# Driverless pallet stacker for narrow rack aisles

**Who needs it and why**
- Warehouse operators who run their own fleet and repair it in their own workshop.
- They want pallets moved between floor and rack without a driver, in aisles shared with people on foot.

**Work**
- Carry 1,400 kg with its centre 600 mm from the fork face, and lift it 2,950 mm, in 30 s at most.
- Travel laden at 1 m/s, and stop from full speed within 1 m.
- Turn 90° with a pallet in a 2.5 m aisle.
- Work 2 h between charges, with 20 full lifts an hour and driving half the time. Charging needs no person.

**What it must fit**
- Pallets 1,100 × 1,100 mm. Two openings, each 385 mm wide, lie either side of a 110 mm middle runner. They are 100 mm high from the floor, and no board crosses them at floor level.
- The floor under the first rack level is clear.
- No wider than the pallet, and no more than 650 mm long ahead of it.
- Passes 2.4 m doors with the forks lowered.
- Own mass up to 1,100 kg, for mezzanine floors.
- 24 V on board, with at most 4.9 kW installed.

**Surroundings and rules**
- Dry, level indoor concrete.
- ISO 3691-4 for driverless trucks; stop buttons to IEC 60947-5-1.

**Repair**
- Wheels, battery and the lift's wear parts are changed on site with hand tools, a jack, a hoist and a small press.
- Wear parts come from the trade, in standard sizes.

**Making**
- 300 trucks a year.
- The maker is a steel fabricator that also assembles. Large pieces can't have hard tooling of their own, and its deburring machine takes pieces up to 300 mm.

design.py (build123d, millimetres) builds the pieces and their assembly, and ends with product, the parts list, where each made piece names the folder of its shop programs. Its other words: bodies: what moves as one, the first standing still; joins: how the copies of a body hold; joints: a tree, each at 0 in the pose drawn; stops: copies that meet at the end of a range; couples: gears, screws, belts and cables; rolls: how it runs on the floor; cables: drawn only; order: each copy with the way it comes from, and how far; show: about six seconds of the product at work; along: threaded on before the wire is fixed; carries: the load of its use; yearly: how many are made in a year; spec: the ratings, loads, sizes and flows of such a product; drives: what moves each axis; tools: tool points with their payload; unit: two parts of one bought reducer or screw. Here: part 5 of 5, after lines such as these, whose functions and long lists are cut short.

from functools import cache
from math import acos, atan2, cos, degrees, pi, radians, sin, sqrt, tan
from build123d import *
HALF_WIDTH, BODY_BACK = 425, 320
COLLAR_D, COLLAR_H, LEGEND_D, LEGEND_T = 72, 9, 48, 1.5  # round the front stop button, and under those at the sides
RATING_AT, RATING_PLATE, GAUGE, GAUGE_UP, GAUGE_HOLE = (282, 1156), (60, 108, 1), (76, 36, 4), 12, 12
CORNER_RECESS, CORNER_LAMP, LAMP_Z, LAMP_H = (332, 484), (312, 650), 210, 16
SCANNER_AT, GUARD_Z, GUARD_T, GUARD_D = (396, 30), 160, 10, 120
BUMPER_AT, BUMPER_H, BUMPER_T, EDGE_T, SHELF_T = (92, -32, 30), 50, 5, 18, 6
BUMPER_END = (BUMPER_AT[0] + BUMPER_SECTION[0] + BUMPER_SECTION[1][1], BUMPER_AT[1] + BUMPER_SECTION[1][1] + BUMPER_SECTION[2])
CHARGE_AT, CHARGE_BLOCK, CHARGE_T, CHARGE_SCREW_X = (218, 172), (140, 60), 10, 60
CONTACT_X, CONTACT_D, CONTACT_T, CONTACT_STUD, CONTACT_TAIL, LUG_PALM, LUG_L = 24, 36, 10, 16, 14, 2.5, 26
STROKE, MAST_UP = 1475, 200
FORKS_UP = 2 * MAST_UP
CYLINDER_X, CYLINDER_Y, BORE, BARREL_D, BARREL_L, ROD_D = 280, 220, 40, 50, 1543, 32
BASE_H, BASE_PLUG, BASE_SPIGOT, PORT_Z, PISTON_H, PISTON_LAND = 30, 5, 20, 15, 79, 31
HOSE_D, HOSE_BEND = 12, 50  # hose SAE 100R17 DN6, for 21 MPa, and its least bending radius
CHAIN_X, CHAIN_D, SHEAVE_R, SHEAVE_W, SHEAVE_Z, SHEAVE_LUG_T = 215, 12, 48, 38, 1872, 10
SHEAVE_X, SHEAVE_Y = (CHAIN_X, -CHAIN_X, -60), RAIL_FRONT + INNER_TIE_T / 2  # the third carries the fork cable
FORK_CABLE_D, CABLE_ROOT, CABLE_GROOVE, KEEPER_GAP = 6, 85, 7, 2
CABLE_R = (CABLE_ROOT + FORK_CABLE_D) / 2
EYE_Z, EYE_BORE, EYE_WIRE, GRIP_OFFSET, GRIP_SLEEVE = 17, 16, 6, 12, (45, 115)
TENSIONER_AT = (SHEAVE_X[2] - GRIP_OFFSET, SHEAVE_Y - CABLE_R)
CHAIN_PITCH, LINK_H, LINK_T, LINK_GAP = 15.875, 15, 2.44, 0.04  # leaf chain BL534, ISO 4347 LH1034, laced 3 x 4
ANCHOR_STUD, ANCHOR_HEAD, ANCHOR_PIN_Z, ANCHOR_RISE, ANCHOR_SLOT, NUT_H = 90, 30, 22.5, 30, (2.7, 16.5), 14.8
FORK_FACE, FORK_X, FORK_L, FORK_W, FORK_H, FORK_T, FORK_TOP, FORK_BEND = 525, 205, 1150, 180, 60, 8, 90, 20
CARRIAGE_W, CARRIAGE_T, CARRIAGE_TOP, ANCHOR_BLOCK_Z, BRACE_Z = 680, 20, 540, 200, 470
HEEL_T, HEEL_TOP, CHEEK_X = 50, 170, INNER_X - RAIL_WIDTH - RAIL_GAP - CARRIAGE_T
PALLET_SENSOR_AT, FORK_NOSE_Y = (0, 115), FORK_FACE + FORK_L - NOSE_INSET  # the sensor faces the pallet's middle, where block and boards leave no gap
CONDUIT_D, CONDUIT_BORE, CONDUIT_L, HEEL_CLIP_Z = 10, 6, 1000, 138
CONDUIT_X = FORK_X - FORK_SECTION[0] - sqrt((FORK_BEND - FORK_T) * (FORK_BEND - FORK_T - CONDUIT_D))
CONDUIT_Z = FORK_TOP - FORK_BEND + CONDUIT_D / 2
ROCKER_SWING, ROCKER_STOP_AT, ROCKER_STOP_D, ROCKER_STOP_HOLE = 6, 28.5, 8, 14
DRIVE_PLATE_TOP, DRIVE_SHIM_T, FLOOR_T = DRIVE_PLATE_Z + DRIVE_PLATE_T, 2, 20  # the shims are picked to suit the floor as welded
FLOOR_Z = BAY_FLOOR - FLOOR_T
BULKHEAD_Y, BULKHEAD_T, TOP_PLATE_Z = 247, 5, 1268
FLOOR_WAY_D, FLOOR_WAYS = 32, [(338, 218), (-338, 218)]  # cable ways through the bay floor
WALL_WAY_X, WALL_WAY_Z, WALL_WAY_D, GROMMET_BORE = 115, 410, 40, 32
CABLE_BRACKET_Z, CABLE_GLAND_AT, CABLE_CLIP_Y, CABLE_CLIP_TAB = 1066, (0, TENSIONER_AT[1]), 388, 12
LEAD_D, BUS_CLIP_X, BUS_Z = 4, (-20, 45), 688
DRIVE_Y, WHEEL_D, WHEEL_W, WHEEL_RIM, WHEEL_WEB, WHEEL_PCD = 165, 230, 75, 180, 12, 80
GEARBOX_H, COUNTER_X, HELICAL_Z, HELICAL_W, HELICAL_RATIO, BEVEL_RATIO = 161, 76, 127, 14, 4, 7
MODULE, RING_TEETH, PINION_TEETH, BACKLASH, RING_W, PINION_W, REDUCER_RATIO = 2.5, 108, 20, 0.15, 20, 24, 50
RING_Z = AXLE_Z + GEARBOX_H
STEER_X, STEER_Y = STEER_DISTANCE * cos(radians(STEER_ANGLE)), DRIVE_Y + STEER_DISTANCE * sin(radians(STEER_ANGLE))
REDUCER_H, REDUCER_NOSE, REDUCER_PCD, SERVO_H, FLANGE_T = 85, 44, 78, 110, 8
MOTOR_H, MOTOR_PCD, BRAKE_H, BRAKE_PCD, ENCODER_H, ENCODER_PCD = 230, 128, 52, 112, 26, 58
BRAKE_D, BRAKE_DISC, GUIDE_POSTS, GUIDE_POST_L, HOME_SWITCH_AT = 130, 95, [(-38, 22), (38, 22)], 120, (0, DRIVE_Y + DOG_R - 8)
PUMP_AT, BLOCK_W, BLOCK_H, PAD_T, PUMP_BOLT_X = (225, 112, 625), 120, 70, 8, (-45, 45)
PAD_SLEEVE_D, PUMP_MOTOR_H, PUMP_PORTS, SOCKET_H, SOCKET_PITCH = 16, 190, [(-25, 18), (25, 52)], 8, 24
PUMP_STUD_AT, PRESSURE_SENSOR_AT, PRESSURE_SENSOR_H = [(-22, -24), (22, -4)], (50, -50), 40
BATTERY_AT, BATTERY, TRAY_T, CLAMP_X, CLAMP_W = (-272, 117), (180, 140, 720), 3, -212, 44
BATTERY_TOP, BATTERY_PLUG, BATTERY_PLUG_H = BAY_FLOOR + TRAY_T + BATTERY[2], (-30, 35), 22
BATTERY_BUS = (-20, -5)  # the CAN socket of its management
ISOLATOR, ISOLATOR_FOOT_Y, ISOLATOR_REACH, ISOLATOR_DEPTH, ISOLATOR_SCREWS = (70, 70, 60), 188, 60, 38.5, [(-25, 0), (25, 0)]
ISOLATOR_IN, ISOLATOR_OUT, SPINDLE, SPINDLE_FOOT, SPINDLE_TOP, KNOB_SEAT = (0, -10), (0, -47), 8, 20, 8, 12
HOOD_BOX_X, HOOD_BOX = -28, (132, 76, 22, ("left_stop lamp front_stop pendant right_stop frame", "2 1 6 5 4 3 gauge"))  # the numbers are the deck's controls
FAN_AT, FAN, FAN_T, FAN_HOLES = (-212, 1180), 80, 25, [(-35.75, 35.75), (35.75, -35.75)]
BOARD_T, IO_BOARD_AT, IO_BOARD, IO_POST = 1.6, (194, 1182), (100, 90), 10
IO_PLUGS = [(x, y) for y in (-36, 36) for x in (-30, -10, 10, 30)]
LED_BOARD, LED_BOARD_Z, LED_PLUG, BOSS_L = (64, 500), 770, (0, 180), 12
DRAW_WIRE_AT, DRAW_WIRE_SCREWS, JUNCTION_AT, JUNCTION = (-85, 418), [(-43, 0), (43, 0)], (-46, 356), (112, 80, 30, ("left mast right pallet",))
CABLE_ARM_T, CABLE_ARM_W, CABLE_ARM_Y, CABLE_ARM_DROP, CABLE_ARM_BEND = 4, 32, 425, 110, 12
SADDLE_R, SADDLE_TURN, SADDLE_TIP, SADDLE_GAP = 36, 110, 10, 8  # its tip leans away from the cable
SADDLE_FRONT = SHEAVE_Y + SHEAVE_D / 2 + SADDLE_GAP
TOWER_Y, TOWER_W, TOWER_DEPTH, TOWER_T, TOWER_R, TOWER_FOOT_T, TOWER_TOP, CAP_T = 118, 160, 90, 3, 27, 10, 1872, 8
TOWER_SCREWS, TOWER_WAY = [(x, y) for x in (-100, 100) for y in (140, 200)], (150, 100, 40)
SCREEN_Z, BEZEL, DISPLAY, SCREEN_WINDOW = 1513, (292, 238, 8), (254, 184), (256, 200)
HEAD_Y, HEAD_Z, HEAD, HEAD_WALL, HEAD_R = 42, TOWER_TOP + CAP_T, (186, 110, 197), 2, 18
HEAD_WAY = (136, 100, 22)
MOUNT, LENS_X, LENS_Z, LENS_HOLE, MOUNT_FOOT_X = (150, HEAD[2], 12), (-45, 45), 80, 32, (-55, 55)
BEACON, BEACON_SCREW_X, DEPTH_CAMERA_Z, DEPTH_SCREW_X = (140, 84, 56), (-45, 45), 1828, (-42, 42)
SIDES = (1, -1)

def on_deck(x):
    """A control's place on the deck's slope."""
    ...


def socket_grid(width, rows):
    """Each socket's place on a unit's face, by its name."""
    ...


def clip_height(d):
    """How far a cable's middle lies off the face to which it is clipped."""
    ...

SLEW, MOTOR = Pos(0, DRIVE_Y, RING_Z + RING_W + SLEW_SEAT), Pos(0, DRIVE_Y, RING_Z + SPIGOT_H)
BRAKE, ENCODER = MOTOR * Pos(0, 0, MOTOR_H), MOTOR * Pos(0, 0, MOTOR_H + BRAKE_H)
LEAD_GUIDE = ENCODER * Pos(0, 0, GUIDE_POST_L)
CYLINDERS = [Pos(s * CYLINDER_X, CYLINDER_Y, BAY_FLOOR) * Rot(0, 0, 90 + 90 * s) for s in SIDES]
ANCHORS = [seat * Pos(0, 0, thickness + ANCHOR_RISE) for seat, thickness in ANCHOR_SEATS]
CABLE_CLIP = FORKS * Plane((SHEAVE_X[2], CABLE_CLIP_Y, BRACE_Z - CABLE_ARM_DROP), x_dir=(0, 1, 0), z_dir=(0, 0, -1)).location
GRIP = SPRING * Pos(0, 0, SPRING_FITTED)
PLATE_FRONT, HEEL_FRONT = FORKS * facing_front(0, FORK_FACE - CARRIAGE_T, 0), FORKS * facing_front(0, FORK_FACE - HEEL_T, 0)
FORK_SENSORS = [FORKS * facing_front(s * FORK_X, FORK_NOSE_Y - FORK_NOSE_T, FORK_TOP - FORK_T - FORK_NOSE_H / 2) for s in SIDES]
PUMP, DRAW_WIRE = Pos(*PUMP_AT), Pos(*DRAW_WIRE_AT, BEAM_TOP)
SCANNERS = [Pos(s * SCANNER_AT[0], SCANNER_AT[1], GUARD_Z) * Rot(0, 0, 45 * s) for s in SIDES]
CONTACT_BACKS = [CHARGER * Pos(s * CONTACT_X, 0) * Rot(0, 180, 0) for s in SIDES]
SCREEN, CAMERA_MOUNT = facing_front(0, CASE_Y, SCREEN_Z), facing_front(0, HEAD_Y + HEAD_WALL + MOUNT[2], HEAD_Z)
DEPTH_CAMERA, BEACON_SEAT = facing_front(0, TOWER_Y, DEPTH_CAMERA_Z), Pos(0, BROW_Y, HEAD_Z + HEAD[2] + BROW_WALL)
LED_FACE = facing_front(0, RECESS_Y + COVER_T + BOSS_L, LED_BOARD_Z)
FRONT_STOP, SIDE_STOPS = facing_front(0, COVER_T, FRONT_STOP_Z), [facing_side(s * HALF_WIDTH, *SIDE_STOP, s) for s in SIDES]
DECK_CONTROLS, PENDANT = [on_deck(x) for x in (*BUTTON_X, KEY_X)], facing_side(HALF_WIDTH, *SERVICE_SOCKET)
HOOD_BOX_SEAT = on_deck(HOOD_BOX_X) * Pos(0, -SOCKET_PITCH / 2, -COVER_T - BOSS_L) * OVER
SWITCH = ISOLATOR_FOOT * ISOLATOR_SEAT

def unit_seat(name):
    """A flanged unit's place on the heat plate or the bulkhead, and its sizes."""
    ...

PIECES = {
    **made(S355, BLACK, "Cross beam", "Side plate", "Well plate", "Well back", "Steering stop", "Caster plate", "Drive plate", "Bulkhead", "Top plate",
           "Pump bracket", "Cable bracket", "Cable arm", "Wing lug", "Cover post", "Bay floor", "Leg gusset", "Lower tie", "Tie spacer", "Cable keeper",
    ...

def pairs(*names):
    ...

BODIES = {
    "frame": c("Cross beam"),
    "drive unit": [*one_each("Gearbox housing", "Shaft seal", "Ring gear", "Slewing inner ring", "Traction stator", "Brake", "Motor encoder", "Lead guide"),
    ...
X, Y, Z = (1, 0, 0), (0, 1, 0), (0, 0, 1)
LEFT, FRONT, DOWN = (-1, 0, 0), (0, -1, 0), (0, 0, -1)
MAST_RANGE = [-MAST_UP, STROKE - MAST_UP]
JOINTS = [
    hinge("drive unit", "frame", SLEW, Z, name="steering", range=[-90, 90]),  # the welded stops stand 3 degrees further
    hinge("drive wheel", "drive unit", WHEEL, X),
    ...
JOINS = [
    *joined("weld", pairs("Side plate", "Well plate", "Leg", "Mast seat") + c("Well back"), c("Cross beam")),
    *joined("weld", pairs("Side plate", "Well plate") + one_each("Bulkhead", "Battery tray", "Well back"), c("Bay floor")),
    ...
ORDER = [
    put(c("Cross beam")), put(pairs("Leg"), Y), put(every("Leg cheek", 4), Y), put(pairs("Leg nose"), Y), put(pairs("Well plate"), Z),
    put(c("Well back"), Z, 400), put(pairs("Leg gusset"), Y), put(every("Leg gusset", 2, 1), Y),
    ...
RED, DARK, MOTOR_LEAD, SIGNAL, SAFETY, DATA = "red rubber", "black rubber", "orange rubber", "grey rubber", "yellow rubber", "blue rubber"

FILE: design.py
def bent(d, points, body="frame", radius=None):
    """A way through corner points, each corner rounded to the cable's bending radius."""
    points = [Vector(p) for p in points]
    points = [p for k, p in enumerate(points) if k == 0 or (p - points[k - 1]).length > 0.5]
    ways = [(b - a).normalized() for a, b in zip(points, points[1:])]
    through = [(points[0], ways[0])]
    for corner, before, after in zip(points[1:], ways, ways[1:]):
        back = (radius or 3.4 * d) * tan(radians(before.get_angle(after)) / 2)
        through += [(corner - before * back, before), (corner + after * back, after)] if back > 0.5 else []
    return [[body, [round(v, 1) for v in at], [round(v, 3) for v in way]] for at, way in [*through, (points[-1], ways[-1])]]


def lead(d, finish, *points, body="frame"):
    return {"d": d, "finish": finish, "through": bent(d, points, body)}


def hose(*points):
    return {"d": HOSE_D, "finish": DARK, "through": bent(HOSE_D, points, radius=HOSE_BEND)}


def two_wires(*points):
    return [lead(1.6, colour, *[(x + 3.5 * s, y + 3 * s * (0 < k < len(points) - 1), z) for k, (x, y, z) in enumerate(points)])
            for s, colour in zip(SIDES, (DARK, RED))]


def at(place, *point):
    return tuple((place * Pos(*point)).position)


def socket(place, sizes, name, out=0):
    """The mouth of a unit's socket, or a point so far before it."""
    width, _, depth, rows = sizes
    return at(place, *socket_grid(width, rows)[name], depth + SOCKET_H + out)


def plug(name, lane):
    """From a socket, named by its unit and itself, straight out to the lane y in which its cable runs."""
    unit, pin = name.split()
    x, y, z = socket(*unit_seat(unit), pin)
    return [(x, y, z), (x, lane, z)]


def rising(start, z):
    """A way carried on straight up or down to a height."""
    return [*start, (*start[-1][:2], z)]


def header(k, lane):
    """The same for a plug of the output board."""
    x, z = IO_BOARD_AT[0] + IO_PLUGS[k][0], IO_BOARD_AT[1] + IO_PLUGS[k][1]
    return [(x, BULKHEAD_Y - IO_POST - BOARD_T, z), (x, lane, z)]


def patch(d, finish, start, end):
    """Between two sockets in one lane: first up or down, then across."""
    (ax, lane, az), (bx, _, bz) = start[-1], end[-1]
    corner = [(ax, lane, bz)] if min(abs(ax - bx), abs(az - bz)) > 7 * d else []
    return lead(d, finish, *start, *corner, *end[::-1])


def wire(d, finish, start, end, lane):
    return patch(d, finish, plug(start, lane), plug(end, lane))


def steered(d, finish, offset, start, end):
    """Through the two grommets on the steering axis, so far off their middle, and down onto the drive unit."""
    x, y, guide = offset[0], DRIVE_Y + offset[1], LEAD_GUIDE.position.Z
    held = bent(d, [*start, (x, y, start[-1][2]), (x, y, CABLE_BRACKET_Z - 4)])
    return {"d": d, "finish": finish, "through": [*held, *bent(d, [(x, y, guide + 10), (x, y, guide - 24), (*end[:2], guide - 86), end], "drive unit")]}


def over_sheave(x, radius):
    z = SHEAVE_Z + MAST_UP
    return [["inner mast", [x, SHEAVE_Y - radius * cos(a), z + radius * sin(a)], [0, sin(a), cos(a)]] for a in (k * pi / 4 for k in range(5))]


def round_saddle(radius):
    y, z = SADDLE_FRONT + SADDLE_R, FORKS_UP + BRACE_Z - CABLE_ARM_DROP + SADDLE_R
    return [["carriage", [SHEAVE_X[2], y - radius * cos(a), z - radius * sin(a)], [0, sin(a), -cos(a)]] for a in (k * pi / 4 for k in range(3))]


def from_corner(s, k, low, z, end):
    """From the skirt up through the bay floor and along the side plate, as the k-th of its bundle, and across at the height z."""
    x, y = s * FLOOR_WAYS[0][0] + 7 * (k - 1), FLOOR_WAYS[0][1] - 7
    under = FLOOR_Z - 34 + 6 * k
    return [*low, (x, low[-1][1], under), (x, y, under), (x, y, z), (x, end[-1][1], z), (end[-1][0], end[-1][1], z), *end[::-1]]


def up_tower(x, start, *end):
    return [*start, (start[-1][0], start[-1][1], 1215), (x, TOWER_WAY[0], 1250), (x, TOWER_WAY[0], 1400), *end]


def hood_plug(name, out):
    """Into a socket of the hood's junction box, from so far before it."""
    return [socket(HOOD_BOX_SEAT, HOOD_BOX, name, out), socket(HOOD_BOX_SEAT, HOOD_BOX, name)]


def from_deck(place, name, out):
    end = hood_plug(name, out)
    return [at(place, 0, 0, -38), (place.position.X, *end[0][1:]), *end]


def from_wing(place, name, out):
    """Forward round the side plate's edge, so that the lead comes away with the hood."""
    s, (_, y, z), end = SIDES[place.position.X < 0], place.position, hood_plug(name, out)
    x, level = s * (HALF_WIDTH - 32), end[0][2] - 10
    return [(x, y - 11, z), (x, 120, z), (s * 360, 62, level), (s * 250, 62, level), (s * 180, *end[0][1:]), *end]


def fork_lead(s, name):
    """Down the heel bar through its clip, in a bow into the bore, and along the conduit."""
    x, face, z = s * CONDUIT_X, FORK_FACE - HEEL_T, FORKS_UP + CONDUIT_Z
    y, bow, clip = face - clip_height(LEAD_D), face - 14, FORKS_UP + HEEL_CLIP_Z
    start, sensor = junction(name), at(FORK_SENSORS[s < 0], 0, 0, 50)
    return lead(LEAD_D, DARK, start, (start[0], 435, start[2]), (start[0], 435, FORKS_UP + 320), (start[0], y, FORKS_UP + 290), (start[0], y, clip + 22),
                (x, y, clip + 22), (x, y, clip - 14), (x, bow, clip - 38), (x, bow, z), (x, FORK_FACE + CONDUIT_L + 12, z), (sensor[0], sensor[1] - 20, sensor[2]), sensor,
                body="carriage")


def junction(name):
    return socket(PLATE_FRONT * Pos(*JUNCTION_AT), JUNCTION, name)


PLUS, MINUS, *CHARGE_PORTS = [at(Pos(*BATTERY_AT, BATTERY_TOP) * Pos(*BATTERY_PLUG), u, 0, BATTERY_PLUG_H) for u in (-18, 22, 8, -2)]
BATTERY_DATA, GRIP_MOUTH = at(Pos(*BATTERY_AT, BATTERY_TOP), *BATTERY_BUS, BATTERY_PLUG_H), at(GRIP, GRIP_OFFSET, 0, GRIP_SLEEVE[0])
PUMP_STUDS = [at(PUMP, *stud, BLOCK_H + PUMP_MOTOR_H + SOCKET_H) for stud in PUMP_STUD_AT]
PORTS = [at(PUMP, -BLOCK_W / 2 - 12, y, z) for y, z in PUMP_PORTS]
INLETS = [at(cylinder, BARREL_D / 2 + 30, 0, PORT_Z) for cylinder in CYLINDERS]
PORT_BEND_X, INLET_BEND_X = PORTS[0][0] - HOSE_BEND, INLETS[0][0] - HOSE_BEND
ISOLATED, PRESSURE = at(SWITCH, ISOLATOR[0] / 2 + SOCKET_H, *ISOLATOR_OUT), at(PUMP, *PRESSURE_SENSOR_AT, BLOCK_H + PRESSURE_SENSOR_H)
SERVO_TOP, EDGE_END = DRIVE_PLATE_TOP + REDUCER_H + SERVO_H, (BUMPER_END[0] + EDGE_T / 2, BUMPER_END[1], 68)

# Supply rails
#   Power, 24 V, 240 A with all motors at their rating, 390 A for seconds: battery > 400 A isolator on the deck > 300 A time-lag fuse >
#     two 400 A contactors in series > branch fuses > traction (200 A fuse, 35 mm2), pump (200 A, 35 mm2) and steering (40 A, 6 mm2) controllers.
#     Each minus returns to the bar in the branch fuse box, and the chassis carries no current.
#   Key feeds, 24 V: a 10 A fuse for each controller, ahead of the contactors. It keeps the logic up in a stop and precharges the capacitors.
#   Control, 24 V, 10 A: 20 A fuse > converter > computer, safety controller and output board.
#   Charging, 29 V, 50 A: contacts > the battery's fused charging port, 16 mm2, which is dead until the computer, docked, has it switched on.
#   Battery data: its management counts both ports' current on its own shunt, and reports charge, cell voltages and temperature on the computer's second CAN bus.
#     The truck goes to charge at 30 % and refuses to lift under 15 %; on a warning, or if that bus falls silent, it stops and sets its load down.
# Drives
#   Traction motor, 85 A a phase and 200 A for seconds: three single cores of 25 mm2 from the traction controller, which reads its encoder.
#   Steering servo, its encoder and the home switch: steering controller. Pump motor and lowering valve: pump controller.
#   The three controllers share the computer's CAN bus.
# Stop circuit
#   Three stop buttons, two safety edges and two scanners feed the safety controller. Each of its channels drops one contactor and reads its mirror contact.
#   It also takes each controller's torque off, which closes the lowering valve, and it alone feeds the brake.
#   It reads speed, steering angle, fork height, oil pressure and the fork sensors itself. By them it switches the scanners' fields (0.9 m ahead at 1.2 m/s),
#   allows only 0.3 m/s with the forks leading or raised, stops for what the fork tips see within 0.3 m, and refuses a load that is too heavy for its height.
#   Wherever a field is muted or cut short, as in docking, so that the safety edges alone guard, it allows only 0.08 m/s.
# Computer: battery, screen, both cameras, radio, key switch, deck buttons, charge display and pendant socket.
# Output board: beacon, corner lamps, LED board, fan and sounder, on JST XH plugs. Its supply comes on a JST VH plug, which fits no other header.
# Hood: its leads meet in one junction box, and one plug joins that to the frame, over a loop that lets the hood be drawn off first.
# Servo, signal and data leads have several cores in one sheath; their plugs and the ties that bundle them aren't drawn
CABLES = [
    # Two leaf chains BL534, each carrying 7.6 kN of its 49; between their end links they are drawn round
    *[{"d": CHAIN_D, "finish": "blackened steel", "through": [["frame", at(ANCHORS[k], 0, 0, ANCHOR_PIN_Z + 2 * CHAIN_PITCH), Z], *over_sheave(SHEAVE_X[k], SHEAVE_R),
                                                              ["carriage", at(ANCHORS[k + 2], 0, 0, ANCHOR_PIN_Z + 2 * CHAIN_PITCH), DOWN]]} for k in (0, 1)],
    {"d": 1, "finish": "steel", "through": [["frame", at(DRAW_WIRE, 0, 0, 92), Z], ["carriage", [*DRAW_WIRE_AT, FORKS_UP + BRACE_Z - 4], Z]]},
    hose(PORTS[0], (PORT_BEND_X, *PORTS[0][1:]), (PORT_BEND_X, PORTS[0][1], 555), (126, 196, 520), (INLET_BEND_X, CYLINDER_Y, 460),
         (INLET_BEND_X, *INLETS[0][1:]), INLETS[0]),
    hose(PORTS[1], (PORT_BEND_X, *PORTS[1][1:]), (PORT_BEND_X, 238, 572), (-INLET_BEND_X, 238, 572), (-INLET_BEND_X, *INLETS[1][1:]), INLETS[1]),
    # Power
    lead(11, RED, PLUS, at(SWITCH, *ISOLATOR_IN, -93), at(SWITCH, *ISOLATOR_IN, -ISOLATOR[2] - SOCKET_H)),
    lead(11, RED, *rising(plug("fuse battery", ISOLATED[1]), ISOLATED[2]), ISOLATED),
    lead(11, DARK, *rising(plug("branch minus", 74), 1148), (*MINUS[:2], 1148), MINUS),
    wire(11, RED, "contactor in", "fuse power", 130),
    wire(11, RED, "second_contactor in", "contactor out", 122),
    wire(11, RED, "second_contactor out", "branch in", 96),
    wire(11, RED, "traction plus", "branch traction", 74),
    wire(11, DARK, "branch traction_minus", "traction minus", 110),
    wire(11, RED, "branch pump", "pump plus", 86),
    wire(11, DARK, "pump minus", "branch pump_minus", 78),
    wire(7, RED, "branch steering", "steering plus", 170),
    wire(7, DARK, "branch steering_minus", "steering minus", 130),
    *[lead(11, colour, *plug(name, stud[1]), (*stud[:2], stud[2] + 48), stud) for colour, name, stud in zip((RED, DARK), ("pump motor", "pump motor_minus"), PUMP_STUDS)],
    *[lead(7, colour, *[at(back, 0, LUG_L + up, CONTACT_TAIL + 2 * LUG_PALM) for up in (-10, 10)], (-408, CHARGE_AT[0] - 6 * s, 258),
           *[(x + 5 * s, 224, z) for x, z in ((-338, 258 - 5 * s), (-338, 1040), (-319, 1100), (-319, 1148))], (*port[:2], 1148), port)
      for s, colour, back, port in zip(SIDES, (RED, DARK), CONTACT_BACKS, CHARGE_PORTS)],
    # Drives
    steered(10, MOTOR_LEAD, (-9, -5), rising(plug("traction U", 56), CABLE_BRACKET_Z + 46), at(MOTOR, -12, -83, MOTOR_H - 6)),
    steered(10, MOTOR_LEAD, (0, -10), rising(plug("traction V", 110), CABLE_BRACKET_Z + 46), at(MOTOR, 0, -83, MOTOR_H - 6)),
    steered(10, MOTOR_LEAD, (9, -5), rising(plug("traction W", 132), CABLE_BRACKET_Z + 46), at(MOTOR, 12, -83, MOTOR_H - 6)),
    steered(4, SIGNAL, (7, 6), rising(plug("traction encoder", 150), CABLE_BRACKET_Z + 26), at(ENCODER, 8, 0, ENCODER_H)),
    lead(7, MOTOR_LEAD, *plug("steering motor", STEER_Y), (STEER_X + 14, STEER_Y, SERVO_TOP + 20), (STEER_X + 14, STEER_Y, SERVO_TOP)),
    lead(5, SIGNAL, *plug("steering encoder", STEER_Y + 12), (STEER_X - 12, STEER_Y + 12, SERVO_TOP + 20), (STEER_X - 12, STEER_Y + 12, SERVO_TOP)),
    lead(4, SIGNAL, *plug("steering home", 184), (-58, 184, 635), (-52, 243, 625), (WALL_WAY_X + 25, 243, 625), (WALL_WAY_X + 25, 240, 520),
         (WALL_WAY_X + 10, 224, 450), (WALL_WAY_X + 10, 224, WALL_WAY_Z), (WALL_WAY_X + 10, 275, WALL_WAY_Z), (WALL_WAY_X + 10, HOME_SWITCH_AT[1], WALL_WAY_Z + 8),
         (*HOME_SWITCH_AT, WALL_WAY_Z + 8), (*HOME_SWITCH_AT, RING_Z + 92)),
    lead(5, SIGNAL, *plug("pump valve", 150), (325, 150, 920), (325, 90, 800), (325, 90, PUMP_AT[2] + BLOCK_H / 2 + 18)),
    # Key feeds, control supply and buses
    wire(3, RED, "traction key", "fuse traction", 86),
    wire(3, RED, "pump key", "fuse pump", 74),
    wire(3, RED, "steering key", "fuse steering", 114),
    wire(5, RED, "fuse control", "converter plus", 124),
    wire(5, DARK, "branch converter", "converter minus", 120),
    wire(5, DARK, "computer supply", "converter computer", 136),
    wire(5, DARK, "converter safety", "safety supply", 134),
    patch(5, DARK, plug("converter board", 112), header(0, 112)),
    wire(4, DATA, "pump bus", "computer bus", 70),
    wire(4, DATA, "traction bus", "pump bus_on", 98),
    lead(LEAD_D, DATA, *rising(plug("traction bus_on", 156), BUS_Z), *[(x, BULKHEAD_Y - clip_height(LEAD_D), BUS_Z) for x in (77, -50)],  # behind all that steers
         (-56, 216, BUS_Z + 10), (-88, 184, BUS_Z + 10), *plug("steering bus", 184)[::-1]),
    lead(5, DATA, BATTERY_DATA, (*BATTERY_DATA[:2], 1112), (-190, 150, 1112), (-190, 150, 1177), *plug("computer battery", 150)[::-1]),
    lead(4, DATA, *rising(plug("computer radio", 164), 1084), (-110, 164, 1084), (-40, 178, 1084), (40, 184, 1084), (130, 184, 1094), *plug("radio computer", 184)[::-1]),
    wire(4, DATA, "safety computer", "computer safety", 154),
    patch(4, DATA, plug("computer board", 66), header(1, 66)),
    # Stop circuit
    wire(4, SAFETY, "contactor coil", "safety contactor", 154),
    wire(4, SAFETY, "safety second_contactor", "second_contactor coil", 114),
    wire(4, SAFETY, "safety traction", "traction off", 152),
    wire(4, SAFETY, "pump off", "safety pump", 134),
    wire(4, SAFETY, "steering off", "safety steering", 150),
    steered(4, SAFETY, (0, 10), plug("safety brake", 142), at(ENCODER, -20, 30, 0)),
    steered(4, SAFETY, (-7, 6), plug("safety speed", 112), at(ENCODER, -8, 0, ENCODER_H)),
    lead(4, SAFETY, *rising(plug("safety angle", STEER_Y - 14), 1100), (STEER_X, STEER_Y - 14, 1100), (STEER_X, STEER_Y - 14, SERVO_TOP)),
    lead(4, SAFETY, *rising(plug("safety pressure", PRESSURE[1]), 1100), (*PRESSURE[:2], 1100), PRESSURE),
    lead(5, SAFETY, *rising(plug("safety height", 100), 705), (WALL_WAY_X + 15, 224, 680), (WALL_WAY_X + 3, 232, WALL_WAY_Z), (WALL_WAY_X + 3, 290, WALL_WAY_Z),
         (WALL_WAY_X + 3, 340, 358), (WALL_WAY_X + 3, DRAW_WIRE_AT[1], 358), (WALL_WAY_X + 3, DRAW_WIRE_AT[1], 124), at(DRAW_WIRE, 36, 0, 46)),
    *[lead(5, SAFETY, *from_corner(s, 0, [at(scanner, 0, 41, -22), at(scanner, 0, 56, -22), (s * 330, 74, GUARD_Z - 22)], 1122, plug(name, lane)))
      for s, name, lane, scanner in zip(SIDES, ("safety right_scanner", "safety left_scanner"), (144, 121), SCANNERS)],
    *[lead(4, SAFETY, *from_corner(s, 1, [(s * EDGE_END[0], *EDGE_END[1:]), *[(s * x, y, EDGE_END[2]) for x, y in ((EDGE_END[0], 246), (425, 246), (394, 205))],
                                          (s * 394, 205, 125), (s * 402, 175, 155), (s * 402, 175, 250), (s * 402, 82, 250), (s * 345, 82, 250)], 1128, plug(name, lane)))
      for s, name, lane in zip(SIDES, ("safety right_edge", "safety left_edge"), (140, 94))],
    # Hood
    *[lead(4, SIGNAL, *from_deck(place, str(k + 1), out)) for k, (place, out) in enumerate(zip(DECK_CONTROLS, (19, 14, 14, 19, 24, 29)))],
    lead(4, SAFETY, at(FRONT_STOP, 0, 0, LEGEND_T - 38), at(FRONT_STOP, 0, 0, -60), *hood_plug("front_stop", 30)),
    lead(3, SIGNAL, *[at(on_deck(0), *point) for point in ((5, GAUGE_UP - 2, -10), (56, 10, -10), (56, 10, -57))], *hood_plug("gauge", 11)),
    lead(4, SAFETY, *from_wing(SIDE_STOPS[0], "right_stop", 40)),
    lead(4, SAFETY, *from_wing(SIDE_STOPS[1], "left_stop", 16)),
    lead(4, SIGNAL, *from_wing(PENDANT, "pendant", 46)),
    lead(4, SIGNAL, *rising([at(LED_FACE, *LED_PLUG, -BOARD_T), at(LED_FACE, *LED_PLUG, -20)], 1060), *hood_plug("lamp", 20)),
    lead(9, SIGNAL, *rising(plug("frame hood", 150), 880), (345, 84, 880), (345, 84, 1190), *hood_plug("frame", 32)),
    wire(5, SAFETY, "safety hood", "frame safety", 152),
    lead(5, SIGNAL, *plug("computer hood", 162), (30, 162, 1197), (150, 162, 1197), *plug("frame computer", 162)[::-1]),
    patch(4, SIGNAL, plug("frame board", 154), header(5, 154)),
    # Lamps, fan and sounder
    *[lead(4, SIGNAL, *from_corner(s, 2, [(s * 322, 24, LAMP_Z + 8), (s * 322, 60, LAMP_Z + 8)], 1114, header(k, lane))) for s, k, lane in zip(SIDES, (3, 2), (150, 182))],
    lead(4, SIGNAL, *header(4, 150), (header(4, 0)[0][0] - 30, 150, 1258), (36, 150, 1258), (36, HEAD_WAY[0], TOWER_TOP - 60), (36, HEAD_WAY[0], 2030),
         (0, BEACON_SEAT.position.Y, 2030), at(BEACON_SEAT, 0, 0, -10)),
    *two_wires(*rising(header(6, 164), 1262), (FAN_AT[0], 164, 1262), (FAN_AT[0], 235, 1262), (FAN_AT[0], 235, FAN_AT[1] + FAN / 2 - 1)),
    *two_wires(*header(7, 180), *plug("sounder board", 180)[::-1]),
    # Tower
    lead(6, DATA, *up_tower(-36, plug("computer screen", 156), (0, TOWER_WAY[0], SCREEN_Z), at(SCREEN, 0, 0, -40))),
    lead(5, DATA, *up_tower(-24, plug("computer depth", 156), (-12, 160, 1500), (0, 160, DEPTH_CAMERA_Z), at(DEPTH_CAMERA, 0, 0, -8))),
    lead(5, DATA, *up_tower(-12, plug("computer navigation", 156), (18, 158, 1480), (18, HEAD_WAY[0], HEAD_Z + 20), (0, HEAD_WAY[0], HEAD_Z + LENS_Z),
                            at(CAMERA_MOUNT, 0, LENS_Z, -46))),
    # Forks: a reeling cable with an aramid braid. It lies slack in a loop from the gland to the grip, and the spring keeps it taut from there on.
    {"d": FORK_CABLE_D, "finish": DARK, "through": [
        *bent(FORK_CABLE_D, [*plug("safety forks", 140), (CABLE_GLAND_AT[0], 140, 1252), (*CABLE_GLAND_AT, 1245),
                             *[(x, TENSIONER_AT[1], z) for x, z in ((CABLE_GLAND_AT[0], 1335), (56, 1375), (56, 1505), (SHEAVE_X[2], 1505))], GRIP_MOUTH]),
        ["frame", at(GRIP, GRIP_OFFSET, 0, GRIP_SLEEVE[1]), Z], *over_sheave(SHEAVE_X[2], CABLE_R),
        *round_saddle(SADDLE_R + FORK_CABLE_D / 2), ["carriage", at(CABLE_CLIP, 0, 0, clip_height(FORK_CABLE_D)), Y], ["carriage", junction("mast"), Y]]},
    fork_lead(-1, "left"), fork_lead(1, "right"),
    lead(4, DARK, junction("pallet"), (junction("pallet")[0], 435, junction("pallet")[2]), at(HEEL_FRONT, *PALLET_SENSOR_AT, 44), at(HEEL_FRONT, *PALLET_SENSOR_AT, 20), body="carriage"),
]

PAYLOAD, LOAD_CENTRE = 1400, 600
product = {
    "name": "Driverless slim pallet stacker, 1.4 t",
    "yearly": 300,
    "pieces": PIECES,
    "bodies": BODIES,
    "joins": JOINS,
    "joints": JOINTS,
    "stops": [{"joint": "lift", "at": MAST_RANGE[0], "between": ["Piston-1", "Cylinder base-1"]},
              {"joint": "lift", "at": MAST_RANGE[1], "between": ["Piston-1", "Gland-1"]},
              *[{"joint": f"rocker {k}", "at": s * ROCKER_SWING, "between": [f"Rocker plate-{2 * k}", f"Rocker stop-{2 * k}"]} for k in (1, 2) for s in SIDES]],
    "couples": [
        {"follows": "carriage", "drive": "lift", "ratio": 1, "cable": True},  # the two leaf chains; sheaves and mast rollers turn with the lift
        {"follows": "countershaft", "drive": "drive wheel", "ratio": BEVEL_RATIO, "between": ["Countershaft-1", "Wheel shaft-1"], "unit": True},
        {"follows": "traction rotor", "drive": "countershaft", "ratio": -HELICAL_RATIO, "between": ["Input pinion-1", "Countershaft-1"], "unit": True},
        {"follows": "steering pinion", "drive": "steering", "ratio": -RING_TEETH / PINION_TEETH, "between": ["Steering pinion-1", "Ring gear-1"]},
        {"follows": "steering rotor", "drive": "steering pinion", "ratio": REDUCER_RATIO, "between": ["Reducer sun-1", "Reducer output-1"], "unit": True}],
    "drives": [
        # 0.64 N m x 270 x 0.85; 5.1 N m x 28 x 0.92; two bores of 40 mm at the 14 MPa that 3 kW give at 10 L/min, relief at 16.
        # The brake gives 336 N m at the wheel, and holds the laden truck on 12 %.
        # The pump feeds both cylinders, of which one is named, and the lift's brake is its check valve
        {"joint": "steering", "by": ["Steering stator-1", "Steering rotor-1"], "rated": 145, "peak": 290, "speed": 66},
        {"joint": "drive wheel", "by": ["Traction stator-1", "Traction rotor-1"], "rated": 130, "peak": 330, "speed": 600, "brake": True},
        {"joint": "lift", "by": ["Cylinder barrel-1", "Cylinder rod-1"], "rated": 35200, "peak": 40200, "speed": 65, "brake": True}],
    "tools": [{"on": "Fork-1", "at": [0, FORK_FACE + LOAD_CENTRE, FORK_TOP + FORKS_UP], "payload_kg": PAYLOAD}],
    "carries": [{"on": pairs("Fork"), "newtons": round(9.81 * PAYLOAD)}],
    "rolls": {"along": FRONT, "driven_by": "drive wheel",
              "wheels": [["drive wheel", "Drive wheel-1"], *[[f"caster wheel {k}", f"Caster wheel-{k}"] for k in (1, 2)],
                         *[[f"load wheel {k}", f"Load wheel-{k}"] for k in range(1, 5)]]},
    "cables": CABLES,
    "order": ORDER,
    "show": [{"move": {"drive wheel": -300}, "seconds": 1.2}, {"move": {"lift": 800}, "seconds": 2}, {"move": {"drive wheel": -480}, "seconds": 0.8},
             {"move": {"drive wheel": -300}, "seconds": 0.8}, {"move": {"lift": -150}, "seconds": 2}, {"move": {"drive wheel": 0, "lift": 0}, "seconds": 1.2},
             {"move": {"steering": 90}, "seconds": 1}, {"move": {"steering": 0}, "seconds": 1}],
    "spec": {"grams": 950000, "volts": 24, "watts": 4900, "loads": [{"in": "Cylinder barrel-1", "bar": 160}]},
}
